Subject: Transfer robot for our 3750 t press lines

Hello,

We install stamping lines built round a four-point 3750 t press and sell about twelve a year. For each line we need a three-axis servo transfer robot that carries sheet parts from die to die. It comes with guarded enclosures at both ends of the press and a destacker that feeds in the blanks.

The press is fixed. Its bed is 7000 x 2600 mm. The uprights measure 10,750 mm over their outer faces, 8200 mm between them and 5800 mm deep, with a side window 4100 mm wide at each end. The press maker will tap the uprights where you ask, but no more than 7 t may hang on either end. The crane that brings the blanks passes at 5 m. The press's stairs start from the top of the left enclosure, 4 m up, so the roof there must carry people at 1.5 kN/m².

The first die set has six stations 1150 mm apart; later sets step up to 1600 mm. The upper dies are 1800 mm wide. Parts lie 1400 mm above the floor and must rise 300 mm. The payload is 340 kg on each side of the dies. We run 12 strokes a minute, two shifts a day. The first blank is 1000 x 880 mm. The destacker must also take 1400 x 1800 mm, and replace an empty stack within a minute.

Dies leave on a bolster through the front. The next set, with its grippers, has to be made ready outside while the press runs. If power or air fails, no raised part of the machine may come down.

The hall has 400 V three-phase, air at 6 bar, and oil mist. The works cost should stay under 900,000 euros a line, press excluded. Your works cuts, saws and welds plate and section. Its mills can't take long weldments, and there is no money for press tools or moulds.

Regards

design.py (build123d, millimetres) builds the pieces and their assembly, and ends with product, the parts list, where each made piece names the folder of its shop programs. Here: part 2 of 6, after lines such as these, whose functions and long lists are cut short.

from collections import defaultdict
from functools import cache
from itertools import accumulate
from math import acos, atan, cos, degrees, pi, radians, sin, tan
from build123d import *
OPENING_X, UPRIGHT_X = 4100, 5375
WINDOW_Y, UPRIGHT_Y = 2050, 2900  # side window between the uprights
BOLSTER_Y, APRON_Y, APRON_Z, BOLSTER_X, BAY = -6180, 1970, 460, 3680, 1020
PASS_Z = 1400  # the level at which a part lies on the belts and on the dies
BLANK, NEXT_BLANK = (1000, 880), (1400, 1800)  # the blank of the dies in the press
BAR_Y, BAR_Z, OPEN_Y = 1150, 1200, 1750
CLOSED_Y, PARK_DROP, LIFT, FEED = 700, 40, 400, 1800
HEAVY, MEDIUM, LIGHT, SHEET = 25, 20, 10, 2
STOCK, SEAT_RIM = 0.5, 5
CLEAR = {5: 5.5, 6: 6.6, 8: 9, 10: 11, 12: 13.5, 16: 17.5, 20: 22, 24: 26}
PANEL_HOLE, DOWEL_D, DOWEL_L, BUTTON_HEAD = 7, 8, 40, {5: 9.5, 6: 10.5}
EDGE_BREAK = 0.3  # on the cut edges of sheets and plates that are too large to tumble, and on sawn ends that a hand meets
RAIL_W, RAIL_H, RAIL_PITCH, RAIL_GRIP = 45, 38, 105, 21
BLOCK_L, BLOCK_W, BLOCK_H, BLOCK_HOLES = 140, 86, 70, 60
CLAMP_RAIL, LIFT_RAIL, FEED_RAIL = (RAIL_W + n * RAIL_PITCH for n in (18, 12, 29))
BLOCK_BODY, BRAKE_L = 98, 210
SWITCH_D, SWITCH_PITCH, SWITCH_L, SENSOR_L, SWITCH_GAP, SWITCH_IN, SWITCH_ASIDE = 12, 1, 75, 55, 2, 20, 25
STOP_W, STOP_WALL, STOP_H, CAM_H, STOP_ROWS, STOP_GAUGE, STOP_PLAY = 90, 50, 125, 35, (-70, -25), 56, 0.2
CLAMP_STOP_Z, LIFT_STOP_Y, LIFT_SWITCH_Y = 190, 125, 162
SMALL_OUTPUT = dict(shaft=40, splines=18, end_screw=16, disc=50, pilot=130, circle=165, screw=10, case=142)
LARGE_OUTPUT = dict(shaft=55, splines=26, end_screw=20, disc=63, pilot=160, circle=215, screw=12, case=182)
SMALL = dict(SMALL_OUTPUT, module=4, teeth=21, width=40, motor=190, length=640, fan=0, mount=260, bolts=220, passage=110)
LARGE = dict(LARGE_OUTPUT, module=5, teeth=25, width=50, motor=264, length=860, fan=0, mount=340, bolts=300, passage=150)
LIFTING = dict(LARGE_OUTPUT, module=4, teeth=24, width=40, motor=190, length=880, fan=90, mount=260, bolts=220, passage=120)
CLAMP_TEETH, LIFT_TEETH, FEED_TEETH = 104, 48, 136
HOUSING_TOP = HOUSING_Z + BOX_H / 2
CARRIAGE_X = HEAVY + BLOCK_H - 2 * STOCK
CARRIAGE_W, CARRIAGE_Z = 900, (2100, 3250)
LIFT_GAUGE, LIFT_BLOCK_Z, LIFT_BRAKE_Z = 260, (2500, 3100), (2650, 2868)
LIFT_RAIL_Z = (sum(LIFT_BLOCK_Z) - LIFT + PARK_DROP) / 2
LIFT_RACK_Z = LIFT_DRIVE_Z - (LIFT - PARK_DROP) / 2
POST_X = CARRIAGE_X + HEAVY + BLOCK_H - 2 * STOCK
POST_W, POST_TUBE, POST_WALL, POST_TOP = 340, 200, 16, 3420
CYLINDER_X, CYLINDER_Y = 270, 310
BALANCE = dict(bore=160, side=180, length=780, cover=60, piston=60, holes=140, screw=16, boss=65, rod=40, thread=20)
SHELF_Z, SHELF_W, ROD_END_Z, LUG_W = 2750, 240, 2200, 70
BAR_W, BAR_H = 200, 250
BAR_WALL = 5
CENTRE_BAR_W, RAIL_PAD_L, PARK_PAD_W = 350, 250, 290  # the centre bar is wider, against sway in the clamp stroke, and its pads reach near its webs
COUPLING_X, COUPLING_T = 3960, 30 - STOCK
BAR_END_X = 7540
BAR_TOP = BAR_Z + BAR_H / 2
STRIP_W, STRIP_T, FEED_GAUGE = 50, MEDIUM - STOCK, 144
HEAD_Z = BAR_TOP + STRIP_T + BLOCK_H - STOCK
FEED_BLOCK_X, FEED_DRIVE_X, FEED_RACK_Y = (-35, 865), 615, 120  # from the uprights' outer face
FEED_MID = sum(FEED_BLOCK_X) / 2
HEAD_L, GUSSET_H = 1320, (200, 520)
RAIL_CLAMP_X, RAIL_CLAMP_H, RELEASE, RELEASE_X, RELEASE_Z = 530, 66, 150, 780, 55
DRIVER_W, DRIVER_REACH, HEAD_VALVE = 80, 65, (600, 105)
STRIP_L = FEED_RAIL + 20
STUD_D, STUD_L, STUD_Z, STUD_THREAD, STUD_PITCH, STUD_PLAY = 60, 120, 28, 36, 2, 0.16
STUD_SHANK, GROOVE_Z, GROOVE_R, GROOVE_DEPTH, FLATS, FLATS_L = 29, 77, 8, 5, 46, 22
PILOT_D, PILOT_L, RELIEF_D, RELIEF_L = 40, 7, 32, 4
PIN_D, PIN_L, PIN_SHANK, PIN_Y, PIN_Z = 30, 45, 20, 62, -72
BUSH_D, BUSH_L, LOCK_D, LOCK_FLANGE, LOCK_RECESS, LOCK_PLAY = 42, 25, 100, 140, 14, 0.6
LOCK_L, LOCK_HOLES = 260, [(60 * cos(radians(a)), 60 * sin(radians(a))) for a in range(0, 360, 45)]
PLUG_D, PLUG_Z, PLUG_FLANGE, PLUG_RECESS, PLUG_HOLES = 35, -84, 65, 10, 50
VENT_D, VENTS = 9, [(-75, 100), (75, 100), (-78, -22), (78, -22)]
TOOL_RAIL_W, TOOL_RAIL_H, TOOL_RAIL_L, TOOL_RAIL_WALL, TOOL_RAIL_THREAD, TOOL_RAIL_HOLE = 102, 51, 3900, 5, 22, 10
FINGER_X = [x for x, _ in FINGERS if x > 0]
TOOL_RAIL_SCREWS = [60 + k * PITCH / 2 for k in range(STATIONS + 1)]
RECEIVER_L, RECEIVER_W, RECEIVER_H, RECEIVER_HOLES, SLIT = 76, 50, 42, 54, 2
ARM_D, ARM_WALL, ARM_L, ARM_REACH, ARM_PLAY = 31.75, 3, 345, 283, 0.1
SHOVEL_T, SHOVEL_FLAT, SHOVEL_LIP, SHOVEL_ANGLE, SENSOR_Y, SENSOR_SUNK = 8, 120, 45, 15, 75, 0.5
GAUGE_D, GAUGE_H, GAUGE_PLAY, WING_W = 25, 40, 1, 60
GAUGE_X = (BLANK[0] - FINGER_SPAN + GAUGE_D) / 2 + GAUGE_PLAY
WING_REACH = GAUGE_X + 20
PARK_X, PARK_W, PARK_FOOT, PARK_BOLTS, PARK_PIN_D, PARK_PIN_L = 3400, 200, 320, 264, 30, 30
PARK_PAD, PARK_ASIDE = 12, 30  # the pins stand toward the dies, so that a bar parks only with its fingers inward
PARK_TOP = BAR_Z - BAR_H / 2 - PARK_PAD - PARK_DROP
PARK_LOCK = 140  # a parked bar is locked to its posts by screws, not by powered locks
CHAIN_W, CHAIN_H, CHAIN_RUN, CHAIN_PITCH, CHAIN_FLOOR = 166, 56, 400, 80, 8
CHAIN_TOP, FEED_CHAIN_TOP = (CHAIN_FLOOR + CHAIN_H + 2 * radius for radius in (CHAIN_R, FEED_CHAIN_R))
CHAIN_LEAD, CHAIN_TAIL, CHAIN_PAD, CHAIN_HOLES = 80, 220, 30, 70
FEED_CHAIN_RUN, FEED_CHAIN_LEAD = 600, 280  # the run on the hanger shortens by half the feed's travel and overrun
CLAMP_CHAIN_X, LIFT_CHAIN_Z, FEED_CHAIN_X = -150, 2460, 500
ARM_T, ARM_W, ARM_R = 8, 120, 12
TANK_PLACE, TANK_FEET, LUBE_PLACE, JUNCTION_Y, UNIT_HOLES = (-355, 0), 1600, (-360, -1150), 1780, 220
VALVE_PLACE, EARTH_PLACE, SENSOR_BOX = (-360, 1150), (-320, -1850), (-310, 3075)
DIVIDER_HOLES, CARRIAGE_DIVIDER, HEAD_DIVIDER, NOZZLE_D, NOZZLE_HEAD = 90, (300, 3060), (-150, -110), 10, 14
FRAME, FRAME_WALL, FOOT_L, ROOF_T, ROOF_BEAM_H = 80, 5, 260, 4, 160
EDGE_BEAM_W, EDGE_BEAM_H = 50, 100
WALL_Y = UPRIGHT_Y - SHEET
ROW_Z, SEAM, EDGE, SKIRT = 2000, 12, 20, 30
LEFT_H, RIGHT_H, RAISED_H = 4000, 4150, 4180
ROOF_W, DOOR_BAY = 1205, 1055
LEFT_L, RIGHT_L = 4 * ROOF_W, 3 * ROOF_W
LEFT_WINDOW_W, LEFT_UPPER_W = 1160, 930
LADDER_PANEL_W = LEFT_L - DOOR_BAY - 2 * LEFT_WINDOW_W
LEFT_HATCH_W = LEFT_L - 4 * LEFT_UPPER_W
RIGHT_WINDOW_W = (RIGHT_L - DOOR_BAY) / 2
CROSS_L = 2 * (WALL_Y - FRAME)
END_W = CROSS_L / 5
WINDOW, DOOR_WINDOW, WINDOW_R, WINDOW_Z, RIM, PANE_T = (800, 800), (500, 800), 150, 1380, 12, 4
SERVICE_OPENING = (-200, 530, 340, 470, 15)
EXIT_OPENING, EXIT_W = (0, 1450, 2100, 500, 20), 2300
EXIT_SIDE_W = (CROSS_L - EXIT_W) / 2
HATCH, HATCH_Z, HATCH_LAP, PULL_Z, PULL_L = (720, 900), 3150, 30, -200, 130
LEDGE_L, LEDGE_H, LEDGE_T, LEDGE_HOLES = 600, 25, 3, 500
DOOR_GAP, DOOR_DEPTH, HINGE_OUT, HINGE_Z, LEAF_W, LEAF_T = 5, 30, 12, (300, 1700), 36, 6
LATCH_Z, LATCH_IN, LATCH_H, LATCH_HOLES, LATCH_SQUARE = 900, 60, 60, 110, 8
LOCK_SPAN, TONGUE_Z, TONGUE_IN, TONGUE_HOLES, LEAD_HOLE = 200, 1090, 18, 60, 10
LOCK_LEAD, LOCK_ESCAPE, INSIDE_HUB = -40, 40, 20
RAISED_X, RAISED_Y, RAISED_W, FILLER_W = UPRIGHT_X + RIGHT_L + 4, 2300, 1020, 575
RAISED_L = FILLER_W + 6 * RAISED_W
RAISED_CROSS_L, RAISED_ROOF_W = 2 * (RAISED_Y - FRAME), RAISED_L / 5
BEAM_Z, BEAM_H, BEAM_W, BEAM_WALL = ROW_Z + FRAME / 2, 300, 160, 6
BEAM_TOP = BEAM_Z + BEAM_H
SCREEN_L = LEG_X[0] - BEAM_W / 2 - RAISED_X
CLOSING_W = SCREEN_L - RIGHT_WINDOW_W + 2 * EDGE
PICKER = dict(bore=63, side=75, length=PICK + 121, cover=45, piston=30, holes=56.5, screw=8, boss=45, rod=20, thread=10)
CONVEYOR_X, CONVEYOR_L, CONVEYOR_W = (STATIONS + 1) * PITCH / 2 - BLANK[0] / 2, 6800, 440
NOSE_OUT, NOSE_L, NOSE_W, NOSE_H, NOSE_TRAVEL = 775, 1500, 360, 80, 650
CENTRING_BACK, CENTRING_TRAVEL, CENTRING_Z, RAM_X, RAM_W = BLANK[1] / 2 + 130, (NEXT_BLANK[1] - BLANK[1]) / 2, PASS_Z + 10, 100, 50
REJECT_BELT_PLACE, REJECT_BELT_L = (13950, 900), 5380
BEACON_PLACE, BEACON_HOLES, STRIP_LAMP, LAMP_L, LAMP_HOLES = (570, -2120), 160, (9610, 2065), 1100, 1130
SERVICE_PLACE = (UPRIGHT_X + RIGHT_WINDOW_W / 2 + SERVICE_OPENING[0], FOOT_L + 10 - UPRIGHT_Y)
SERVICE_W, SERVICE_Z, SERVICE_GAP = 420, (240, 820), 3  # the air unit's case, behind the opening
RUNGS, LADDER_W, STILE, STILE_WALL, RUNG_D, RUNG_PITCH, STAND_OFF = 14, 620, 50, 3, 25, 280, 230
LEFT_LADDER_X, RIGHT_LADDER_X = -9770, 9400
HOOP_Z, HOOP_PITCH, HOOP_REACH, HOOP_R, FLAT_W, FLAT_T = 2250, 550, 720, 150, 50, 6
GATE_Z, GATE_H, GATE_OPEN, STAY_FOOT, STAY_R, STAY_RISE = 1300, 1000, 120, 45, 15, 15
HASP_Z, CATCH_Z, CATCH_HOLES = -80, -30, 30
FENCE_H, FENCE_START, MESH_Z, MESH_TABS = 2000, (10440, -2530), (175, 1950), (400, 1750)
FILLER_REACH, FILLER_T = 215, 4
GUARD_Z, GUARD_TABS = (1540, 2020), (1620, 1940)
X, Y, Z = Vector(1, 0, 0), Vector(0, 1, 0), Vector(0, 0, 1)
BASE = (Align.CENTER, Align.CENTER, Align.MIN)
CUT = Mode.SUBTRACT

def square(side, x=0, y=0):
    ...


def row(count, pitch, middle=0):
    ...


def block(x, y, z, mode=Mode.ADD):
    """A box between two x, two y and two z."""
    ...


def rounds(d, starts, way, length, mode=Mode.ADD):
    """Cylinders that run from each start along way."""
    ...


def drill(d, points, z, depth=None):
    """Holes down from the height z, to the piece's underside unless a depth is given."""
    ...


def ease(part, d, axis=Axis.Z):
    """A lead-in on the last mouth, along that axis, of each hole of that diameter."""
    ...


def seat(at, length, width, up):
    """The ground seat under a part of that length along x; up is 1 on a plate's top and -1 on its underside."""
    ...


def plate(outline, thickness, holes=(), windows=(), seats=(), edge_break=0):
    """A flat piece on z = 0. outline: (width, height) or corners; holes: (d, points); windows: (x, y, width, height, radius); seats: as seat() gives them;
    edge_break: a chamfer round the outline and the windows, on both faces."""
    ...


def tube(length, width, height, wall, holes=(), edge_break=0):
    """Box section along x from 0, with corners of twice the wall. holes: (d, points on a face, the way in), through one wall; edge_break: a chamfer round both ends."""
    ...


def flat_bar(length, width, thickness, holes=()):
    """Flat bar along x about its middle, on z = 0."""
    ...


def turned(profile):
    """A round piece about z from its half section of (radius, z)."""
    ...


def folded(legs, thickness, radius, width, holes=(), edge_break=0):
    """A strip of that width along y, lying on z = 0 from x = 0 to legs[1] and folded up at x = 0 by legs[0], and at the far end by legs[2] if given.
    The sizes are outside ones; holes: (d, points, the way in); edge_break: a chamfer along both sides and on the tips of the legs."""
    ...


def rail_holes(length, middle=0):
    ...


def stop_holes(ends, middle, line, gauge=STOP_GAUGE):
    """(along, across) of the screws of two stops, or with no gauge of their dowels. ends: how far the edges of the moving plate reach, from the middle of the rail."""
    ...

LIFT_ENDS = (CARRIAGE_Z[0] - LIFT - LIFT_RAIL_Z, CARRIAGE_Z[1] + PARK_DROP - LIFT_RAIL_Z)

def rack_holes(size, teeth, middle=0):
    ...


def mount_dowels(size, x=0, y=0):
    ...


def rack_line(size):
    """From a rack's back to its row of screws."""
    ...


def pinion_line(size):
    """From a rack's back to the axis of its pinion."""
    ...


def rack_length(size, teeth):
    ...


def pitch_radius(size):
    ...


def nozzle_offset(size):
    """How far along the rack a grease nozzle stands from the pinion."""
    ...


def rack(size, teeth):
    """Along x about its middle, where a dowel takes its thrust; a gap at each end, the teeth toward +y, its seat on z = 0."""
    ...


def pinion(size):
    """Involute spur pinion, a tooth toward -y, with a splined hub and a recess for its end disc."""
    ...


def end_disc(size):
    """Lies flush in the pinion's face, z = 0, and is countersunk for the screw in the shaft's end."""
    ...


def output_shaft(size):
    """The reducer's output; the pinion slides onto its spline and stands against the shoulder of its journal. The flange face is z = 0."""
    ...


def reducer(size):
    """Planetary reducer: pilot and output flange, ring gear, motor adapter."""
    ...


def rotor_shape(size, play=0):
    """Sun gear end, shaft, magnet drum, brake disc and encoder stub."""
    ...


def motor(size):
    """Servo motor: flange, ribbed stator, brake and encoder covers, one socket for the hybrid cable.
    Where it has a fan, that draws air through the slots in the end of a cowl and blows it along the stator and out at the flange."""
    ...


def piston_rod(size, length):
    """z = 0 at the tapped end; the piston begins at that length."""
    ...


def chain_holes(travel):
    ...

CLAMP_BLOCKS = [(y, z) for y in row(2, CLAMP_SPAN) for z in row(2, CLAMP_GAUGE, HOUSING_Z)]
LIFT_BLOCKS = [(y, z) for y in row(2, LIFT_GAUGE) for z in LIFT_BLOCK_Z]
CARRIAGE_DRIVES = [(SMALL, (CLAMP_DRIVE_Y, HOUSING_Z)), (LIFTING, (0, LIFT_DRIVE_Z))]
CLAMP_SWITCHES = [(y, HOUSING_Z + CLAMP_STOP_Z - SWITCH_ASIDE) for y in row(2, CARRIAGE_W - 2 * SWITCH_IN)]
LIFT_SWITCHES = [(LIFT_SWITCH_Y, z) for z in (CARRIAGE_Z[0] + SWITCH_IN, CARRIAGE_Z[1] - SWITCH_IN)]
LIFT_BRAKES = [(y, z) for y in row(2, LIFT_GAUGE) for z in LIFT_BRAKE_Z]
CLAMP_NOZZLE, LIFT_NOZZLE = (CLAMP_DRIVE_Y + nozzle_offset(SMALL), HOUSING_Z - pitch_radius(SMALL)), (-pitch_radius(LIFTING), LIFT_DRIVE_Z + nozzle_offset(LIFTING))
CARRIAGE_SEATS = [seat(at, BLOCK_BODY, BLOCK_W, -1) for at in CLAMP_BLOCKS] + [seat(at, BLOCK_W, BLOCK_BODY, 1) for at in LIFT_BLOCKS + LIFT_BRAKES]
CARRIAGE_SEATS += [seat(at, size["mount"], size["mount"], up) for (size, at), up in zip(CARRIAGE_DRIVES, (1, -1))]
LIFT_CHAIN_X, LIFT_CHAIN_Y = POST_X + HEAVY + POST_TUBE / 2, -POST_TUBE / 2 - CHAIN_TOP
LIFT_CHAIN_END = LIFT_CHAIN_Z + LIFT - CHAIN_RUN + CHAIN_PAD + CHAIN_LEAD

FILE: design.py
@cache
def make_carriage_plate():
    """Drawn with y across and the height over the floor upward; its ear carries the lift chain."""
    (low, high), half, ear = CARRIAGE_Z, CARRIAGE_W / 2, LIFT_CHAIN_Y - MEDIUM
    outline = [(ear, low), (200, low), (half, low + 300), (half, high), (-half, high), (-half, LIFT_CHAIN_END + 100), (ear, LIFT_CHAIN_END + 20)]
    return plate(outline, HEAVY, [
        (CLEAR[10], [p for at in CLAMP_BLOCKS + LIFT_BLOCKS + LIFT_BRAKES for p in square(BLOCK_HOLES, *at)]),
        (12, [p for size, at in CARRIAGE_DRIVES for p in square(size["bolts"], *at)]),
        *((size["passage"], [at]) for size, at in CARRIAGE_DRIVES),
        (DOWEL_D, [p for size, at in CARRIAGE_DRIVES for p in mount_dowels(size, *at)]),
        (5, [(y, z) for (middle, z), span in ((SENSOR_BOX, UNIT_HOLES), (CARRIAGE_DIVIDER, DIVIDER_HOLES)) for y in row(2, span, middle)]),
        (NOZZLE_D, [CLAMP_NOZZLE, LIFT_NOZZLE]),
        (SWITCH_D, CLAMP_SWITCHES + LIFT_SWITCHES)], seats=CARRIAGE_SEATS, edge_break=EDGE_BREAK)


SHELF_REACH = CYLINDER_X - CARRIAGE_X - HEAVY


@cache
def make_cylinder_shelf():
    """About the cylinder's axis."""
    outline = [(-SHELF_REACH, -SHELF_W / 2), (100, -SHELF_W / 2), (100, SHELF_W / 2), (-SHELF_REACH, SHELF_W / 2)]
    return plate(outline, MEDIUM, [(CLEAR[16], square(BALANCE["holes"])), (BALANCE["boss"] + 1, [(0, 0)])], edge_break=EDGE_BREAK)


@cache
def make_shelf_gusset():
    return plate([(0, 0), (SHELF_REACH + 60, 0), (SHELF_REACH + 60, 20), (20, 220), (0, 220)], LIGHT)


CHAIN_ARM_Z = HOUSING_TOP + CHAIN_TOP + ARM_T


@cache
def make_chain_arm():
    """Reaches from the carriage over the housing and takes the clamp chain along."""
    reach = CARRIAGE_X - CLAMP_CHAIN_X
    return folded((CHAIN_ARM_Z - CARRIAGE_Z[1] + 70, reach + CHAIN_W / 2), ARM_T, ARM_R, ARM_W, [(5, [(x, 0, 0) for x in row(2, CHAIN_HOLES, reach)], Z)], edge_break=EDGE_BREAK)


@cache
def make_chain_plate():
    """Stands out from the carriage and carries the lift chain."""
    left, right = CARRIAGE_X + HEAVY, LIFT_CHAIN_X + 95
    low, high = LIFT_CHAIN_END - CHAIN_LEAD - LIFT - PARK_DROP - CHAIN_TAIL, LIFT_CHAIN_END
    outline = [(left, CARRIAGE_Z[0] + 20), (LIFT_CHAIN_X - 95, low), (right, low), (right, high), (left, high)]
    return plate(outline, ARM_T, [(5, [(LIFT_CHAIN_X + y, high - x) for x, y in chain_holes(LIFT + PARK_DROP)])], edge_break=EDGE_BREAK)


# ======== Lift post and guide head

POST_FOOT = HEAD_Z + HEAVY
FEED_BLOCKS = [(x, y) for x in FEED_BLOCK_X for y in row(2, FEED_GAUGE)]
FEED_DRIVE = (FEED_DRIVE_X, FEED_RACK_Y + pinion_line(LARGE))
FEED_SWITCHES = [(x, -SWITCH_ASIDE) for x in row(2, HEAD_L - 2 * SWITCH_IN, FEED_MID)]
RAIL_CLAMP = (RAIL_CLAMP_X, -FEED_GAUGE / 2)
FEED_NOZZLE = (FEED_DRIVE_X - nozzle_offset(LARGE), FEED_DRIVE[1] - pitch_radius(LARGE))
DIVIDER_SCREWS = [(x, HEAD_DIVIDER[1]) for x in row(2, DIVIDER_HOLES, HEAD_DIVIDER[0])]
HEAD_VALVE_SCREWS = [(x, HEAD_VALVE[1]) for x in row(2, UNIT_HOLES, HEAD_VALVE[0])]
POST_SEATS = [seat((y, LIFT_RAIL_Z), RAIL_W, LIFT_RAIL - 2 * SEAT_RIM + 2, -1) for y in row(2, LIFT_GAUGE)]
POST_SEATS += [seat((LIFTING["width"] / 2 - pinion_line(LIFTING), LIFT_RACK_Z), LIFTING["width"], rack_length(LIFTING, LIFT_TEETH), -1)]
GUIDE_HEAD_SEATS = [seat((FEED_MID, 0), HEAD_L, FEED_GAUGE + BLOCK_W + 2 * SEAT_RIM, -1)]
FEED_HEAD_SEATS = GUIDE_HEAD_SEATS + [seat(FEED_DRIVE, LARGE["mount"], LARGE["mount"], 1)]


@cache
def make_post_plate():
    half = POST_W / 2
    rails = [(y, z) for y in row(2, LIFT_GAUGE) for z in rail_holes(LIFT_RAIL, LIFT_RAIL_Z)]
    stops, pins = ([(y, z) for z, y in stop_holes(LIFT_ENDS, LIFT_RAIL_Z, LIFT_STOP_Y, gauge)] for gauge in (STOP_GAUGE, 0))
    line = rack_line(LIFTING) - pinion_line(LIFTING)
    racks = [(line, z) for z in rack_holes(LIFTING, LIFT_TEETH, LIFT_RACK_Z)]
    return plate([(-half, POST_FOOT), (half, POST_FOOT), (half, POST_TOP), (-half, POST_TOP)], HEAVY,
                 [(12, rails + stops), (10, racks), (DOWEL_D, [(line, LIFT_RACK_Z), *pins])], seats=POST_SEATS, edge_break=EDGE_BREAK)


@cache
def make_post_tube():
    return tube(POST_TOP - POST_FOOT - 100, POST_TUBE, POST_TUBE, POST_WALL, [(5, [(LIFT_CHAIN_Z - POST_FOOT, POST_TUBE / 2, z) for z in row(2, CHAIN_HOLES)], -Y)])


HEAD_HALF = POST_W / 2 + 15
HANGER_Z = BAR_Z - BAR_H / 2 - FEED_CHAIN_TOP - ARM_T
FEED_CHAIN_END = FEED_CHAIN_X + FEED_CHAIN_RUN - CHAIN_PAD - FEED / 2 - FEED_CHAIN_LEAD


@cache
def make_chain_hanger():
    """Reaches from the guide head under the bar and holds the feed chain."""
    reach = HEAD_HALF + ARM_T
    return folded((POST_FOOT + 10 - HANGER_Z, reach + CHAIN_W / 2), ARM_T, ARM_R, ARM_W, [(5, [(x, 0, 0) for x in row(2, CHAIN_HOLES, reach)], Z)], edge_break=EDGE_BREAK)


def head_outline(ear=()):
    left, right, half = FEED_MID - HEAD_L / 2, FEED_MID + HEAD_L / 2, HEAD_HALF
    return [(left, -half), (right, -half), (right, half), *ear, (left, half)]


@cache
def make_guide_head():
    """The head of the undriven end; the driver of the rail clamp travels in its window."""
    window = (RAIL_CLAMP_X + RELEASE / 2 + 10, RAIL_CLAMP[1], RELEASE + 2 * DRIVER_REACH + 10, DRIVER_W + 12, 8)
    return plate(head_outline(), HEAVY, [(CLEAR[10], [p for at in FEED_BLOCKS for p in square(BLOCK_HOLES, *at)]), (5, DIVIDER_SCREWS), (8, HEAD_VALVE_SCREWS)], [window], GUIDE_HEAD_SEATS, edge_break=EDGE_BREAK)


DRIVER_Z = BAR_TOP + STRIP_T + RAIL_CLAMP_H
DRIVER_RISE = POST_FOOT + RELEASE_Z - DRIVER_Z


@cache
def make_clamp_driver():
    """An angle on the rail clamp; the rod of the release cylinder is screwed to its upright leg, at x = 0."""
    holes = [(CLEAR[10], [(x, y, 0) for x, y in square(BLOCK_HOLES, DRIVER_REACH)], Z), (CLEAR[10], [(0, 0, DRIVER_RISE)], X)]
    return folded((DRIVER_RISE + 22, DRIVER_REACH + BLOCK_BODY / 2), LIGHT, STAY_R, DRIVER_W + 4, holes)


@cache
def make_release_bracket():
    """About the axis of the release cylinder; it stands on the guide head."""
    return plate([(-45, -RELEASE_Z), (45, -RELEASE_Z), (45, 45), (-45, 45)], MEDIUM, [(CLEAR[8], square(PICKER["holes"])), (PICKER["boss"] + 1, [(0, 0)])])


@cache
def make_release_rod():
    return piston_rod(PICKER, RELEASE_X + MEDIUM - RAIL_CLAMP_X - DRIVER_REACH + PICKER["cover"] + 0.5)


@cache
def make_feed_head():
    """The guide head of the driven end, with an ear for the feed drive."""
    (x, y), reach = FEED_DRIVE, LARGE["mount"] / 2 + 10
    ear = [(x + reach, y + reach), (x - reach, y + reach), (x - reach - 240, HEAD_HALF)]
    return plate(head_outline(ear), HEAVY, [
        (CLEAR[10], [p for at in FEED_BLOCKS for p in square(BLOCK_HOLES, *at)]),
        (12, square(LARGE["bolts"], x, y)), (DOWEL_D, mount_dowels(LARGE, x, y)), (LARGE["passage"], [FEED_DRIVE]), (SWITCH_D, FEED_SWITCHES),
        (5, DIVIDER_SCREWS), (NOZZLE_D, [FEED_NOZZLE])], seats=FEED_HEAD_SEATS, edge_break=EDGE_BREAK)


def gusset(reach, height, edge_break=0):
    return plate([(0, 0), (reach, 0), (reach, 30), (30, height), (0, height)], MEDIUM, edge_break=edge_break)


@cache
def make_inner_gusset():
    return gusset(POST_X - FEED_MID + HEAD_L / 2 - 40, GUSSET_H[0], edge_break=EDGE_BREAK)


@cache
def make_outer_gusset():
    return gusset(FEED_MID + HEAD_L / 2 - POST_X - HEAVY - POST_TUBE - 40, GUSSET_H[1], edge_break=EDGE_BREAK)


@cache
def make_rod_lug():
    """About the cylinder's axis; its root is welded to the post's side."""
    root = POST_TUBE / 2 - CYLINDER_Y
    return plate([(-LUG_W / 2, root), (LUG_W / 2 + 80, root), (LUG_W / 2, -80), (LUG_W / 2, 35), (-LUG_W / 2, 35)], HEAVY, [(CLEAR[20], [(0, 0)])])


@cache
def make_lug_gusset():
    return gusset(CYLINDER_Y - POST_TUBE / 2 - 45, 150)


# ======== Bars

END_BAR_L = BAR_END_X - COUPLING_X - COUPLING_T
HALF_BAR_L = COUPLING_X - COUPLING_T
LEAD_PLACE, BAR_LEAD_HOLE, END_LEAD_HOLE = (HALF_BAR_L - 170, 70), 25, 50


@cache
def make_centre_bar_half():
    # The centre bar is two lengths, butt-welded in the middle
    return tube(HALF_BAR_L, CENTRE_BAR_W, BAR_H, BAR_WALL, [
        (BAR_LEAD_HOLE, [(*LEAD_PLACE, BAR_H / 2)], -Z),
        (CLEAR[12], [(PARK_X - PARK_LOCK, 0, -BAR_H / 2)], Z),
        (PARK_PIN_D + 2, [(PARK_X, y, -BAR_H / 2) for y in row(2, 2 * PARK_ASIDE)], Z)])


@cache
def make_rail_pad():
    return flat_bar(RAIL_PAD_L, 60, LIGHT, [(8, [(0, 0)])])


@cache
def make_parking_pad():
    """About the middle of the parking post; it leaves open only the hole on the side of the dies."""
    half = PARK_PAD_W / 2
    return plate([(-PARK_LOCK - 25, -half), (45, -half), (45, half), (-PARK_LOCK - 25, half)], PARK_PAD, [(PARK_PIN_D + 2, [(0, PARK_ASIDE)]), (12, [(-PARK_LOCK, 0)])])


@cache
def make_end_bar():
    chain = UPRIGHT_X + FEED_CHAIN_END - COUPLING_X - COUPLING_T
    return tube(END_BAR_L, BAR_W, BAR_H, BAR_WALL, [(5, [(chain + x, y, -BAR_H / 2) for x, y in chain_holes(FEED)], Z), (END_LEAD_HOLE, [(chain - 200, 0, -BAR_H / 2)], Z)])


@cache
def make_bar_cap():
    return plate((BAR_W - 4, BAR_H - 4), 5, [(25, [(0, 0)])])


@cache
def make_rail_strip():
    return flat_bar(STRIP_L, STRIP_W, STRIP_T, [(12, [(x, 0) for x in rail_holes(FEED_RAIL)])])


RACK_STRIP_W = 120
RACK_STRIP_Y = FEED_GAUGE / 2 - STRIP_W / 2 + RACK_STRIP_W / 2


@cache
def make_rack_strip():
    """Carries a rail and, overhanging the bar, the feed rack."""
    middle, line = FEED_DRIVE_X - FEED_MID, FEED_RACK_Y + rack_line(LARGE) - RACK_STRIP_Y
    rack_row = [(x, line) for x in rack_holes(LARGE, FEED_TEETH, middle)]
    return flat_bar(STRIP_L, RACK_STRIP_W, STRIP_T, [(12, [(x, FEED_GAUGE / 2 - RACK_STRIP_Y) for x in rail_holes(FEED_RAIL)]), (10, rack_row), (DOWEL_D, [(middle, line)])])


PIN_PLACES = [(-PIN_Y, PIN_Z), (PIN_Y, PIN_Z)]


def plug_seat():
    drill(PLUG_D, [(0, PLUG_Z)], COUPLING_T)
    drill(PLUG_FLANGE, [(0, PLUG_Z)], COUPLING_T, PLUG_RECESS)
    drill(5, [(x, PLUG_Z) for x in row(2, PLUG_HOLES)], COUPLING_T)


@cache
def make_stud_plate():
    """Ends a centre bar; its top is the face of the coupling, ground square to the bar after welding. The seats of the pins and of the stud's pilot are bored in one set-up."""
    with BuildPart() as part:
        with BuildSketch():
            RectangleRounded(CENTRE_BAR_W, BAR_H, 2 * BAR_WALL)
        extrude(amount=COUPLING_T)
        drill(STUD_THREAD, [(0, STUD_Z)], COUPLING_T)
        drill(PILOT_D, [(0, STUD_Z)], COUPLING_T, PILOT_L + 1)
        ease(part, PILOT_D)
        drill(PIN_SHANK, PIN_PLACES, COUPLING_T)
        ease(part, PIN_SHANK)
        plug_seat()
        drill(VENT_D, VENTS, COUPLING_T)
    return part.part


@cache
def make_socket_plate():
    """Begins an end bar; its top is the face of the coupling, ground square to the rail seats after welding."""
    with BuildPart() as part:
        with BuildSketch():
            RectangleRounded(BAR_W, BAR_H, 2 * BAR_WALL)
        extrude(amount=COUPLING_T)
        drill(LOCK_D, [(0, STUD_Z)], COUPLING_T)
        drill(LOCK_FLANGE, [(0, STUD_Z)], COUPLING_T, LOCK_RECESS)
        drill(8, [(x, STUD_Z + y) for x, y in LOCK_HOLES], COUPLING_T)
        drill(BUSH_D, PIN_PLACES, COUPLING_T)
        ease(part, BUSH_D)
        plug_seat()
        drill(VENT_D, VENTS, COUPLING_T)
    return part.part


@cache
def make_coupling_stud():
    """The ball lock grips it in the groove behind its nose. A spanner on the nose's flats tightens it to 900 N m, beyond the lock's pull."""
    r, t, pilot, relief = (STUD_D - STUD_PLAY) / 2, STUD_THREAD / 2, PILOT_D / 2 - 0.02, -PILOT_L - RELIEF_L
    with BuildPart() as stud:
        add(turned([(0, -STUD_SHANK), (t - 2, -STUD_SHANK), (t, 2 - STUD_SHANK), (t, relief), (RELIEF_D / 2, relief), (RELIEF_D / 2, -PILOT_L), (pilot, -PILOT_L), (pilot, 0),
                    (r, 0), (r, STUD_L - 24), (r - 9, STUD_L), (0, STUD_L)]))
        with Locations((0, 0, GROOVE_Z)):
            Torus(r + GROOVE_R - GROOVE_DEPTH, GROOVE_R, mode=CUT)
        for s in (-1, 1):
            block(row(2, STUD_D), (s * FLATS / 2, s * STUD_D), (STUD_L - FLATS_L, STUD_L), CUT)
    return stud.part


def locating_pin(d, length, shank):
    """Tapered nose, pressed in up to its shoulder at z = 0."""
    r, seat = d / 2 - 0.02, PIN_SHANK / 2 + 0.02
    return turned([(0, -shank), (seat - 0.52, -shank), (seat, 1.5 - shank), (seat, 0), (r, 0), (r, length - 12), (r - 4, length), (0, length)])


@cache
def make_coupling_pin():
    return locating_pin(PIN_D, PIN_L, COUPLING_T - 1.5)


@cache
def make_parking_pin():
    return locating_pin(PARK_PIN_D, PARK_PIN_L, MEDIUM - 2)


def tool_rail_section():
    """Outline and the two wire ducts of the tooling rail, as (y, z)."""
    half, wall = TOOL_RAIL_W / 2, TOOL_RAIL_WALL
    outline = [(-half, 0), (half, 0), (half, TOOL_RAIL_H - 3), (half - 3, TOOL_RAIL_H), (3 - half, TOOL_RAIL_H), (-half, TOOL_RAIL_H - 3)]
    ducts = [[(s * 10, wall), (s * (half - wall), wall), (s * (half - wall), TOOL_RAIL_H - wall), (s * 10, TOOL_RAIL_H - wall)] for s in (-1, 1)]
    return outline, ducts


@cache
def make_tooling_rail():
    outline, ducts = tool_rail_section()
    with BuildPart() as rail:
        with BuildSketch(Plane.YZ):
            Polygon(*outline, align=None)
            for duct in ducts:
                with Locations(((duct[0][0] + duct[1][0]) / 2, TOOL_RAIL_H / 2)):
                    Rectangle(abs(duct[1][0] - duct[0][0]), duct[2][1] - duct[1][1], mode=CUT)
        extrude(amount=TOOL_RAIL_L)
        drill(TOOL_RAIL_HOLE, [(x, 0) for x in TOOL_RAIL_SCREWS], TOOL_RAIL_H)
        receivers = [(x, 0) for at in FINGER_X for x in row(2, RECEIVER_HOLES, at)]
        drill(6.8, receivers, TOOL_RAIL_H)
        drill(8, receivers, TOOL_RAIL_H, TOOL_RAIL_THREAD)
        for side in (-1, 1):
            rounds(TOOL_RAIL_HOLE, [(x, side * TOOL_RAIL_W / 2, 20) for x in FINGER_X], -Y * side, TOOL_RAIL_WALL, CUT)
    return rail.part


@cache
def make_receiver():
    """A slit clamp for a finger arm along y; the screw that crosses the slit draws it shut."""
    with BuildPart() as clamp:
        Box(RECEIVER_L, RECEIVER_W, RECEIVER_H, align=BASE)
        rounds(ARM_D + ARM_PLAY, [(0, -RECEIVER_W / 2, RECEIVER_H / 2)], Y, RECEIVER_W, CUT)
        ease(clamp, ARM_D + ARM_PLAY, Axis.Y)
        block((0, RECEIVER_L / 2), (-RECEIVER_W / 2, RECEIVER_W / 2), row(2, SLIT, RECEIVER_H / 2), CUT)
        drill(CLEAR[8], [(x, 0) for x in row(2, RECEIVER_HOLES)], RECEIVER_H)
    return clamp.part


@cache
def make_finger_arm():
    return turned([(ARM_D / 2 - ARM_WALL, 0), (ARM_D / 2, 0), (ARM_D / 2, ARM_L), (ARM_D / 2 - ARM_WALL, ARM_L)])


def shovel(hand):
    """Reaches along +x under the part's rim; its lip is bent down as a lead-in, and its wing carries a gauge pin beyond the part's edge."""
    t, a = SHOVEL_T, radians(SHOVEL_ANGLE)
    with BuildPart() as part:
        block((-RECEIVER_W / 2, SHOVEL_FLAT), row(2, RECEIVER_L), (0, t))
        revolve(part.faces().sort_by(Axis.X)[-1], Axis((SHOVEL_FLAT, 0, -1.5 * t), Y), SHOVEL_ANGLE)
        extrude(part.faces().sort_by(Axis.X)[-1], amount=SHOVEL_LIP, dir=(cos(a), 0, -sin(a)))
        block(row(2, WING_W, SENSOR_Y), (0, hand * WING_REACH), (0, t))
        drill(8, [(0, y) for y in row(2, RECEIVER_HOLES)], t)
        drill(SWITCH_D, [(SENSOR_Y, 0)], t)
        drill(CLEAR[8], [(SENSOR_Y, hand * GAUGE_X)], t)
    return part.part


@cache
def make_shovel():
    return shovel(1)


@cache
def make_mirrored_shovel():
    return shovel(-1)


# ======== Parking posts on the bolsters

PARK_TUBE_L = PARK_TOP - APRON_Z - 2 * MEDIUM


@cache
def make_parking_foot():
    return plate((PARK_FOOT, PARK_FOOT), MEDIUM, [(CLEAR[16], square(PARK_BOLTS))], edge_break=EDGE_BREAK)


@cache
def make_parking_post():
    return tube(PARK_TUBE_L, PARK_W, PARK_W, 6, [(d, [(x, 0, PARK_W / 2)], -Z) for d, x in ((50, 220), (70, 440))])


@cache
def make_parking_seat():
    return plate((2 * PARK_LOCK + 50, PARK_W + 30), MEDIUM, [(PIN_SHANK, [(0, PARK_ASIDE)]), (CLEAR[12], [(x, 0) for x in row(2, 2 * PARK_LOCK)])], edge_break=EDGE_BREAK)


# ======== The three sizes of drive; lift and feed share a size of reducer

@cache
def make_clamp_rack():
    return rack(SMALL, CLAMP_TEETH)


@cache
def make_lift_rack():
    return rack(LIFTING, LIFT_TEETH)


@cache
def make_feed_rack():
    return rack(LARGE, FEED_TEETH)


@cache
def make_small_pinion():
    return pinion(SMALL)


@cache
def make_small_end_disc():
    return end_disc(SMALL_OUTPUT)


@cache
def make_small_output_shaft():
    return output_shaft(SMALL_OUTPUT)


@cache
def make_small_reducer():
    return reducer(SMALL)


@cache
def make_small_motor():
    return motor(SMALL)


@cache
def make_small_rotor():
    return rotor_shape(SMALL)


@cache
def make_large_pinion():
    return pinion(LARGE)


@cache
def make_large_end_disc():
    return end_disc(LARGE_OUTPUT)


@cache
def make_large_output_shaft():
    return output_shaft(LARGE_OUTPUT)


@cache
def make_large_reducer():
    return reducer(LARGE)


@cache
def make_large_motor():
    return motor(LARGE)


@cache
def make_large_rotor():
    return rotor_shape(LARGE)


@cache
def make_lift_pinion():
    return pinion(LIFTING)


@cache
def make_lift_reducer():
    return reducer(LIFTING)


@cache
def make_lift_motor():
    return motor(LIFTING)


@cache
def make_lift_rotor():
    return rotor_shape(LIFTING)


# ======== Enclosures: sheet panels screwed to welded frames of box section

LOWER_POST_Z = (LIGHT, ROW_Z - FRAME / 2)


def upper_post_z(height, base=ROW_Z + FRAME / 2):
    return base, height - ROOF_T - FRAME


LEFT_POST_Z, RIGHT_POST_Z, RAISED_POST_Z = upper_post_z(LEFT_H), upper_post_z(RIGHT_H), upper_post_z(RAISED_H, BEAM_TOP)


def screw_levels(post_z):
    return row(3, (post_z[1] - post_z[0]) / 2 - 120, sum(post_z) / 2)


def panel_holes(width, post_z):
    return [(x, z) for x in row(2, width - 2 * EDGE) for z in screw_levels(post_z)]


def roof_holes(width, length):
    return [(x, y) for x in row(2, width - 2 * EDGE) for y in row(3, length / 2 - 300)]


def frame_tube(length, holes=(), edge_break=0):
    """holes: (d, [(along, across)]) in the face that looks along +z."""
    return tube(length, FRAME, FRAME, FRAME_WALL, [(d, [(x, y, FRAME / 2) for x, y in points], -Z) for d, points in holes], edge_break)


def frame_post(post_z):
    return frame_tube(post_z[1] - post_z[0], [(5, [(z - post_z[0], y) for z in screw_levels(post_z) for y in (-EDGE, EDGE)])])


def cross_beam(length):
    return frame_tube(length, [(5, [(length / 2 + y, x) for x, y in roof_holes(4 * EDGE, length)])])


def panel(width, z, post_z, holes=(), windows=()):
    """A wall panel for a bay of that width, drawn at its height over the floor."""
    half = (width - SEAM) / 2
    return plate([(-half, z[0]), (half, z[0]), (half, z[1]), (-half, z[1])], SHEET, [(PANEL_HOLE, panel_holes(width, post_z)), *holes], windows, edge_break=EDGE_BREAK)


def glazing(size, inset):
    """A window's outline, that far inside its rim."""
    return 0, WINDOW_Z, size[0] - 2 * inset, size[1] - 2 * inset, WINDOW_R - inset


def lower_panel(width, holes=(), windows=()):
    return panel(width, (SKIRT, ROW_Z - SEAM / 2), LOWER_POST_Z, holes, windows)


def upper_panel(width, post_z, holes=(), windows=()):
    bottom = BEAM_TOP if post_z is RAISED_POST_Z else ROW_Z + SEAM / 2
    return panel(width, (bottom, post_z[1] + FRAME), post_z, holes, windows)


HATCH_HOLES = [(x, z) for x in row(2, HATCH[0] - HATCH_LAP) for z in row(2, HATCH[1] - HATCH_LAP)]
LEDGE_SCREWS = [(x, -(HATCH[1] + LEDGE_H) / 2) for x in row(2, LEDGE_HOLES)]

def hatch_panel(width, post_z):
    return upper_panel(width, post_z, [(3.7, [(x, HATCH_Z + z) for x, z in HATCH_HOLES + LEDGE_SCREWS])], [(0, HATCH_Z, HATCH[0] - 2 * HATCH_LAP, HATCH[1] - 2 * HATCH_LAP, 20)])


def stay_holes(ladder_x):
    return row(2, LADDER_W + STILE + 2 * STAY_FOOT, ladder_x)


LEFT_STAY_Z = (ROW_Z + STAY_RISE, LEFT_POST_Z[1] + FRAME / 2 + STAY_RISE)
RIGHT_STAY_Z = (BEAM_Z + 80, RAISED_POST_Z[1] + FRAME / 2 + STAY_RISE)


def ladder_holes(ladder_x, start, width, levels):
    """The holes for a ladder's stays in the panel of that width which begins at start."""
    return [(CLEAR[8], [(x - start - width / 2, z) for x in stay_holes(ladder_x) if 0 < x - start < width for z in levels])]


@cache
def make_frame_foot():
    return plate((FRAME, FOOT_L), LIGHT, [(CLEAR[16], [(0, FOOT_L / 2 - 45)])])


@cache
def make_lower_post():
    return frame_post(LOWER_POST_Z)


@cache
def make_left_post():
    return frame_post(LEFT_POST_Z)


@cache
def make_right_post():
    return frame_post(RIGHT_POST_Z)


@cache
def make_raised_post():
    return frame_post(RAISED_POST_Z)


@cache
def make_left_beam():
    return frame_tube(LEFT_L, [(8, [(x + UPRIGHT_X + LEFT_L, STAY_RISE) for x in stay_holes(LEFT_LADDER_X)])], edge_break=EDGE_BREAK)


@cache
def make_right_beam():
    return frame_tube(RIGHT_L, edge_break=EDGE_BREAK)


@cache
def make_raised_beam():
    return frame_tube(RAISED_L / 2, [(8, [(x - RAISED_X, STAY_RISE) for x in stay_holes(RIGHT_LADDER_X)])])


@cache
def make_short_beam():
    return frame_tube(SCREEN_L)


@cache
def make_cross_beam():
    return cross_beam(CROSS_L)


@cache
def make_roof_beam():
    """Bears 2 kN/m2 on its bay at 130 MPa."""
    return tube(CROSS_L, FRAME, ROOF_BEAM_H, FRAME_WALL, [(5, [(CROSS_L / 2 + y, x, ROOF_BEAM_H / 2) for x, y in roof_holes(4 * EDGE, CROSS_L)], -Z)])


@cache
def make_edge_beam():
    """Carries the left roof along the uprights; it is narrow, so that the absorbers on the lift posts rise past it."""
    holes = [(CROSS_L / 2 + y, x, EDGE_BEAM_H / 2) for x, y in roof_holes(EDGE_BEAM_W, CROSS_L) if x < 0]
    return tube(CROSS_L, EDGE_BEAM_W, EDGE_BEAM_H, FRAME_WALL, [(5, holes, -Z)])


@cache
def make_raised_cross_beam():
    return cross_beam(RAISED_CROSS_L)


@cache
def make_left_window_panel():
    return lower_panel(LEFT_WINDOW_W, windows=[glazing(WINDOW, RIM)])


@cache
def make_ladder_panel():
    return lower_panel(LADDER_PANEL_W, windows=[glazing(WINDOW, RIM)])


@cache
def make_left_stay_panel():
    return upper_panel(LEFT_UPPER_W, LEFT_POST_Z, ladder_holes(LEFT_LADDER_X, -UPRIGHT_X - LEFT_L, LEFT_UPPER_W, LEFT_STAY_Z))


@cache
def make_filler_stay_panel():
    return upper_panel(FILLER_W, RAISED_POST_Z, ladder_holes(RIGHT_LADDER_X, RAISED_X, FILLER_W, RIGHT_STAY_Z[1:]))


@cache
def make_raised_stay_panel():
    return upper_panel(RAISED_W, RAISED_POST_Z, ladder_holes(RIGHT_LADDER_X, RAISED_X + FILLER_W, RAISED_W, RIGHT_STAY_Z[1:]))


@cache
def make_closing_panel():
    """Shuts the wall between the destacker's screen and its leg."""
    return lower_panel(CLOSING_W)


@cache
def make_right_window_panel():
    return lower_panel(RIGHT_WINDOW_W, windows=[glazing(WINDOW, RIM)])


@cache
def make_service_panel():
    return lower_panel(RIGHT_WINDOW_W, windows=[glazing(WINDOW, RIM), SERVICE_OPENING])


@cache
def make_rear_panel():
    return lower_panel(DOOR_BAY)


@cache
def make_end_panel():
    return lower_panel(END_W)


@cache
def make_exit_panel():
    return lower_panel(EXIT_W, windows=[EXIT_OPENING])


@cache
def make_exit_side_panel():
    return lower_panel(EXIT_SIDE_W)


@cache
def make_left_hatch_panel():
    return hatch_panel(LEFT_HATCH_W, LEFT_POST_Z)


@cache
def make_right_hatch_panel():
    return hatch_panel(ROOF_W, RIGHT_POST_Z)


@cache
def make_left_upper_panel():
    return upper_panel(LEFT_UPPER_W, LEFT_POST_Z)


@cache
def make_right_upper_panel():
    return upper_panel(ROOF_W, RIGHT_POST_Z)


@cache
def make_left_end_panel():
    return upper_panel(END_W, LEFT_POST_Z)


@cache
def make_right_end_panel():
    return upper_panel(END_W, RIGHT_POST_Z)


@cache
def make_raised_panel():
    return upper_panel(RAISED_W, RAISED_POST_Z)


@cache
def make_filler_panel():
    return upper_panel(FILLER_W, RAISED_POST_Z)


@cache
def make_raised_end_panel():
    return upper_panel(RAISED_CROSS_L / 4, RAISED_POST_Z)


@cache
def make_roof_sheet():
    return plate((ROOF_W - 2, 2 * UPRIGHT_Y), ROOF_T, [(PANEL_HOLE, roof_holes(ROOF_W, CROSS_L))], edge_break=EDGE_BREAK)


def raised_roof_sheet(holes=()):
    return plate((RAISED_ROOF_W - 2, 2 * (RAISED_Y + SHEET)), ROOF_T, [(PANEL_HOLE, roof_holes(RAISED_ROOF_W, RAISED_CROSS_L)), *holes], edge_break=EDGE_BREAK)


@cache
def make_raised_roof_sheet():
    return raised_roof_sheet()


@cache
def make_beacon_roof_sheet():
    return raised_roof_sheet([(5, [(BEACON_PLACE[0], y) for y in row(2, BEACON_HOLES, BEACON_PLACE[1])])])


@cache
def make_hatch():
    return plate(HATCH, SHEET, [(5.5, HATCH_HOLES), (CLEAR[6], [(0, z) for z in row(2, PULL_L, PULL_Z)])], edge_break=EDGE_BREAK)


LEDGE_SECTION = [(-LEDGE_H, 0), (0, 0), (0, LEDGE_T), (LEDGE_H, LEDGE_T), (LEDGE_H, 2 * LEDGE_T), (-LEDGE_H, 2 * LEDGE_T)]


@cache
def make_hatch_ledge():
    """The hatch stands behind its lip, and stays there when its screws are out."""
    with BuildPart() as ledge:
        with BuildSketch(Plane.YZ):
            Polygon(*LEDGE_SECTION, align=None)
        extrude(amount=LEDGE_L / 2, both=True)
        chamfer(ledge.edges().filter_by(Plane.YZ), EDGE_BREAK)
        drill(CLEAR[5], [(x, -LEDGE_H / 2) for x in row(2, LEDGE_HOLES)], 2 * LEDGE_T)
    return ledge.part


@cache
def make_panel_lug():
    """Stands out from the main beam under a seam of the raised housing."""
    return plate([(0, 0), (0, -130), (15, -130), (80, -20), (80, 0)], LIGHT)


@cache
def make_left_door():
    return door(1)


@cache
def make_right_door():
    return door(-1)


@cache
def make_door_stop():
    return plate((30, 120), LIGHT)


@cache
def make_pane():
    return pane(WINDOW)


@cache
def make_door_pane():
    return pane(DOOR_WINDOW)


@cache
def make_ladder_foot():
    return plate((100, 160), LIGHT, [(CLEAR[12], [(0, y) for y in (-55, 55)])])


@cache
def make_cage_strap():
    with BuildPart() as strap:
        Box(3 * HOOP_PITCH + FLAT_W, 40, FLAT_T, align=BASE)
        chamfer(strap.edges().filter_by(Plane.YZ), EDGE_BREAK)
    return strap.part


@cache
def make_ladder_gate():
    """The tongue of the hasp comes through the notch in its free edge."""
    x, y, low, high = (LADDER_W - STILE) / 2 - DOOR_GAP, GATE_H / 2, HASP_Z + 15, HASP_Z + 65
    return plate([(-x, -y), (x, -y), (x, y), (-x, y), (-x, high), (LIGHT - x, high), (LIGHT - x, low), (-x, low)], SHEET, edge_break=EDGE_BREAK)


@cache
def make_gate_hasp():
    """The shut gate lies against it at x = 0; a padlock goes through its tongue."""
    return plate([(-30, -60), (0, -60), (0, 20), (32, 20), (32, 60), (-30, 60)], LIGHT, [(12, [(16, 40)]), (5, [(-15, y) for y in row(2, CATCH_HOLES, CATCH_Z)])])


@cache
def make_gate_catch():
    """Magnetic catch; its poles lie at x = 0."""
    with BuildPart() as catch:
        block((-28, 0), row(2, CATCH_HOLES + 18), (0, 8))
        block((-28, 0), row(2, CATCH_HOLES - 14), (0, 22))
        drill(CLEAR[5] + 0.5, [(-15, y) for y in row(2, CATCH_HOLES)], 8)
    return catch.part


@cache
def make_fence_filler():
    """Shuts the gap between the last post of a fence and the wall."""
    return plate([(-30, MESH_Z[0]), (FILLER_REACH, MESH_Z[0]), (FILLER_REACH, MESH_Z[1]), (-30, MESH_Z[1])], FILLER_T, [(PANEL_HOLE, [(x, z) for x in (-EDGE, EDGE) for z in MESH_TABS])], edge_break=EDGE_BREAK)


@cache
def make_rod_stop():
    return plate((60, 60), MEDIUM, [(CLEAR[12], [(0, 0)])])


@cache
def make_reject_pallet():
    return plate((1200, 1800), 5, edge_break=EDGE_BREAK)


@cache
def make_pallet_skid():
    return frame_tube(1760, edge_break=EDGE_BREAK)


@cache
def make_rim():
    return rim(WINDOW)


@cache
def make_door_rim():
    return rim(DOOR_WINDOW)


def conveyor_nose(play=0, longer=0):
    """The nose of a line conveyor, or with play its guideway."""
    block((0, NOSE_L + longer), row(2, NOSE_W + 2 * play), (PASS_Z - NOSE_H - play, PASS_Z + play), CUT if play else Mode.ADD)
    block((NOSE_OUT, NOSE_L + longer), row(2, NOSE_W + 40 + 2 * play), row(2, 20 + 2 * play, PASS_Z - NOSE_H + 20), CUT if play else Mode.ADD)


@cache
def make_line_conveyor():
    """x = 0 is the tip of the nose."""
    with BuildPart() as part:
        with Locations((NOSE_OUT, 0, 0)):
            add(conveyor(CONVEYOR_L - NOSE_OUT, CONVEYOR_W, PASS_Z + 2, 160, 500))
        conveyor_nose(0.1, NOSE_TRAVEL + 1)
    return part.part


@cache
def make_conveyor_nose():
    """Draws back behind the uprights, so that the bolster can leave with its bars."""
    with BuildPart() as nose:
        conveyor_nose()
    return nose.part


@cache
def make_reject_belt():
    return conveyor(REJECT_BELT_L, 660, 1000, 330, 1900)


@cache
def make_centring_station():
    """Straddles the infeed belt: a slide in each leg sets a guide to the blank's width, and a light barrier over them times the belt's stop."""
    inner = CENTRING_BACK + CENTRING_TRAVEL + 10
    out = inner + 120
    with BuildPart() as station:
        for s in (-1, 1):
            block(row(2, 80, RAM_X), (s * inner, s * out), (0, PASS_Z + 300))
            block(row(2, 200, RAM_X), (s * (inner - 40), s * (out + 40)), (0, 12))
        block(row(2, 80, RAM_X), row(2, 2 * out), (PASS_Z + 220, PASS_Z + 300))
        rounds(30, [(RAM_X, 0, PASS_Z + 220)], -Z, 60)
        block(row(2, RAM_W + 0.2, RAM_X), row(2, 2 * out), row(2, RAM_W + 0.2, CENTRING_Z), CUT)
    return station.part


@cache
def make_centring_guide():
    """A flared guide on its ram, set for the blank of the dies in the press; y = 0 is the middle of the belt."""
    gap = BLANK[1] / 2 + GAUGE_PLAY
    with BuildPart() as guide:
        with BuildSketch():
            with BuildLine():
                Polyline((0, gap), (200, gap), (400, gap + 50), (400, CENTRING_BACK), (0, CENTRING_BACK), close=True)
            make_face()
        extrude(amount=40, both=True)
        block(row(2, RAM_W, RAM_X), (CENTRING_BACK, CENTRING_BACK + CENTRING_TRAVEL + 140), row(2, RAM_W))
    return guide.part


@cache
def make_reject_conveyor():
    return conveyor(1750, 460, 1000, 330)


def door_post(hand):
    """Takes a panel on one side and the guard lock on the other; the lock's lead and its escape release pass through it."""
    low, high = LOWER_POST_Z
    screws = [(z - low, hand * EDGE, FRAME / 2) for z in screw_levels(LOWER_POST_Z)] + [(z - low, -hand * EDGE, FRAME / 2) for z in row(2, LOCK_SPAN, TONGUE_Z)]
    through = [(LEAD_HOLE, [(TONGUE_Z + z - low, -hand * EDGE, s * FRAME / 2) for z in (LOCK_LEAD, LOCK_ESCAPE)], -Z * s) for s in (-1, 1)]
    return tube(high - low, FRAME, FRAME, FRAME_WALL, [(5, screws, -Z), *through], edge_break=EDGE_BREAK)


@cache
def make_door_post():
    return door_post(1)


@cache
def make_mirrored_door_post():
    return door_post(-1)


@cache
def make_main_beam():
    """Half of the beam that carries a side of the raised housing; it takes a ladder's stays and a lamp."""
    on_face = lambda points: [(x - RAISED_X, z - BEAM_Z - BEAM_H / 2, BEAM_W / 2) for x, z in points]
    return tube(RAISED_L / 2, BEAM_H, BEAM_W, BEAM_WALL, [(8, on_face((x, RIGHT_STAY_Z[0]) for x in stay_holes(RIGHT_LADDER_X)), -Z),
                                                          (5, on_face((x, STRIP_LAMP[1]) for x in row(2, LAMP_HOLES, STRIP_LAMP[0])), -Z)])


@cache
def make_destacker_beam():
    return tube(2 * (RAISED_Y - BEAM_W), BEAM_W, BEAM_H, BEAM_WALL)


@cache
def make_hanger_pad():
    return flat_bar(80, 80, MEDIUM, [(12, [(0, 0)])])


@cache
def make_leg():
    return tube(BEAM_Z - MEDIUM, BEAM_W, BEAM_W, BEAM_WALL, [(5, [(z - MEDIUM, y, BEAM_W / 2) for z in (*GUARD_TABS, *screw_levels(LOWER_POST_Z)) for y in row(2, BEAM_W - 2 * EDGE)], -Z)], edge_break=EDGE_BREAK)


def pane(size):
    _, _, width, height, radius = glazing(size, 2 * RIM)
    with BuildPart() as part:
        with BuildSketch():
            RectangleRounded(width, height, radius)
        extrude(amount=PANE_T)
    return part.part


def rim(size):
    """H-section glazing rubber: one groove takes the panel on z = 0, the other the pane."""
    with BuildPart() as rubber:
        for outer, inner, z0, z1 in ((0, 3 * RIM, -6, -1), (0, 2 * RIM, -1, 0), (RIM, 2 * RIM, 0, SHEET), (0, 2 * RIM, SHEET, 3), (0, 3 * RIM, 3, 8)):
            with BuildSketch(Plane.XY.offset(z0)):
                RectangleRounded(*glazing(size, outer)[2:])
                RectangleRounded(*glazing(size, inner)[2:], mode=CUT)
            extrude(amount=z1 - z0)
    return rubber.part


DOOR_W, DOOR_Z = DOOR_BAY - FRAME - 2 * DOOR_GAP, (SKIRT, LOWER_POST_Z[1] - DOOR_GAP)


def door(hand):
    """A leaf with its long edges folded inward; z points into the enclosure, y up from the leaf's middle. hand: the side of the latch."""
    x, middle = DOOR_W / 2 + hand * (DOOR_W / 2 - LATCH_IN), sum(DOOR_Z) / 2
    _, z, width, height, radius = glazing(DOOR_WINDOW, RIM)
    with BuildPart() as leaf:
        add(folded((DOOR_DEPTH, DOOR_W, DOOR_DEPTH), SHEET, SHEET, DOOR_Z[1] - DOOR_Z[0], edge_break=EDGE_BREAK))
        with BuildSketch(Plane((DOOR_W / 2, z - middle, 0))):
            RectangleRounded(width, height, radius)
        extrude(amount=SHEET, mode=CUT)
        drill(20, [(x, LATCH_Z - middle)], SHEET)
        drill(CLEAR[6], [(x, y) for y in row(2, LATCH_HOLES, LATCH_Z - middle)], SHEET)
        drill(CLEAR[6], [(x + hand * (LATCH_IN - TONGUE_IN), y) for y in row(2, TONGUE_HOLES, TONGUE_Z - middle)], SHEET)
    return leaf.part


@cache
def make_hinge_frame_leaf():
    """Weld-on hinge about y: the leaf toward -x, with the outer knuckles and the pin."""
    with BuildPart() as leaf:
        block((-LEAF_W, -DOOR_GAP / 2 - 9), (-60, 60), (0, LEAF_T))
        for y in (-60, 25.2):
            rounds(20, [(0, y, HINGE_OUT)], Y, 34.8)
            block((-14, -3), (y, y + 34.8), (0, HINGE_OUT))
        rounds(10, [(0, -60, HINGE_OUT)], Y, 120)
    return leaf.part


@cache
def make_hinge_door_leaf():
    with BuildPart() as leaf:
        block((DOOR_GAP / 2 + 9, 50), (-60, 60), (0, LEAF_T))
        rounds(20, [(0, -25, HINGE_OUT)], Y, 50)
        block((3, 14), (-25, 25), (0, HINGE_OUT))
        rounds(10.1, [(0, -25, HINGE_OUT)], Y, 50, CUT)
    return leaf.part


@cache
def make_latch_plate():
    with BuildPart() as rose:
        with BuildSketch():
            RectangleRounded(44, 200, 8)
        extrude(amount=14)
        drill(16.1, [(0, 0)], 14)
        drill(6, [(0, y) for y in row(2, LATCH_HOLES)], 12)
    return rose.part


@cache
def make_latch_lever():
    """Lever along +x on a spindle that ends in a square, behind the door post."""
    with BuildPart() as lever:
        rounds(16, [(0, 0, -FRAME)], Z, FRAME + 14)
        rounds(26, [(0, 0, 14)], Z, LATCH_H - 14)
        rounds(20, [(0, 0, LATCH_H - 14)], X, 150)
        block(row(2, LATCH_SQUARE), row(2, LATCH_SQUARE), (-FRAME - INSIDE_HUB - 3.8, -FRAME))
        rounds(6, [(0, 0, -FRAME - INSIDE_HUB - 4)], Z, 16, CUT)
    return lever.part


@cache
def make_inside_lever():
    """On the spindle's square, behind the cam."""
    with BuildPart() as lever:
        Cylinder(13, INSIDE_HUB, align=BASE)
        rounds(16, [(0, 0, 9)], X, 130)
        block(row(2, LATCH_SQUARE + 0.1), row(2, LATCH_SQUARE + 0.1), (0, INSIDE_HUB), CUT)
    return lever.part


@cache
def make_latch_cam():
    return plate([(-16, -16), (LATCH_IN + DOOR_GAP + 25, -10), (LATCH_IN + DOOR_GAP + 25, 10), (-16, 16)], 4, windows=[(0, 0, LATCH_SQUARE + 0.3, LATCH_SQUARE + 0.3, 0.3)])


@cache
def make_guard_lock():
    """Solenoid guard lock on its carrier, which ends above the latch's cam; the pin of its escape release reaches through the post."""
    with BuildPart() as lock:
        block((-14, 14), row(2, LOCK_SPAN + 30), (0, 4))
        block((-14, 14), row(2, LOCK_SPAN - 40), (0, 14))
        block((-22, 22), row(2, LOCK_SPAN - 40), (10, 50))
        rounds(LEAD_HOLE - 2, [(0, LOCK_LEAD, 0)], -Z, 10)
        rounds(6, [(0, LOCK_ESCAPE, 0)], -Z, FRAME + 28)
        drill(PANEL_HOLE, [(0, y) for y in row(2, LOCK_SPAN)], 4)
    return lock.part


@cache
def make_escape_button():
    return turned([(0, 12), (3, 12), (3, 0), (9, 0), (9, 12), (20, 12), (20, 20), (12, 26), (0, 26)])


@cache
def make_lock_tongue():
    """The coded catch on the door, into which the guard lock shoots its bolt."""
    with BuildPart() as tongue:
        Box(2 * TONGUE_IN - 4, TONGUE_HOLES + 40, 45, align=BASE)
        drill(6, [(0, y) for y in row(2, TONGUE_HOLES)], 14)
    return tongue.part


@cache
def make_pull():
    with BuildPart() as pull:
        block((-14, 14), row(2, PULL_L + 28), (0, 45))
        block((-14, 14), row(2, PULL_L - 28), (0, 30), CUT)
        drill(6, [(0, y) for y in row(2, PULL_L)], 16)
    return pull.part


@cache
def make_tapping_screw():
    return turned([(0, -13), (1.6, -13), (2.4, -11), (2.4, 0), (4.75, 0), (4.75, 2.4), (3, 3.7), (0, 3.7)])


@cache
def make_air_service_unit():
    """Shut-off valve, filter, regulator with gauge and safety dump valve, on a floor stand. Its open-fronted case reaches the wall and shuts the service opening off from the cell."""
    (low, high), depth = SERVICE_Z, (SERVICE_GAP - WALL_Y - SERVICE_PLACE[1], 120)
    with BuildPart() as unit:
        block(row(2, 300), (0, 200), (0, 10))
        block(row(2, SERVICE_W), (120, 130), (0, high))
        block(row(2, SERVICE_W), depth, SERVICE_Z)
        block(row(2, SERVICE_W - 2 * SHEET), depth, (low + SHEET, high - SHEET), CUT)
        block(row(2, 240), (30, 120), (540, 630))
        rounds(70, [(x, 70, 380) for x in (-70, 70)], Z, 330)
        rounds(60, [(0, 30, 585)], -Y, 25)
        block((-190, -120), (40, 120), (550, 670))
        block((120, SERVICE_W / 2), (30, 120), (490, 700))
    return unit.part
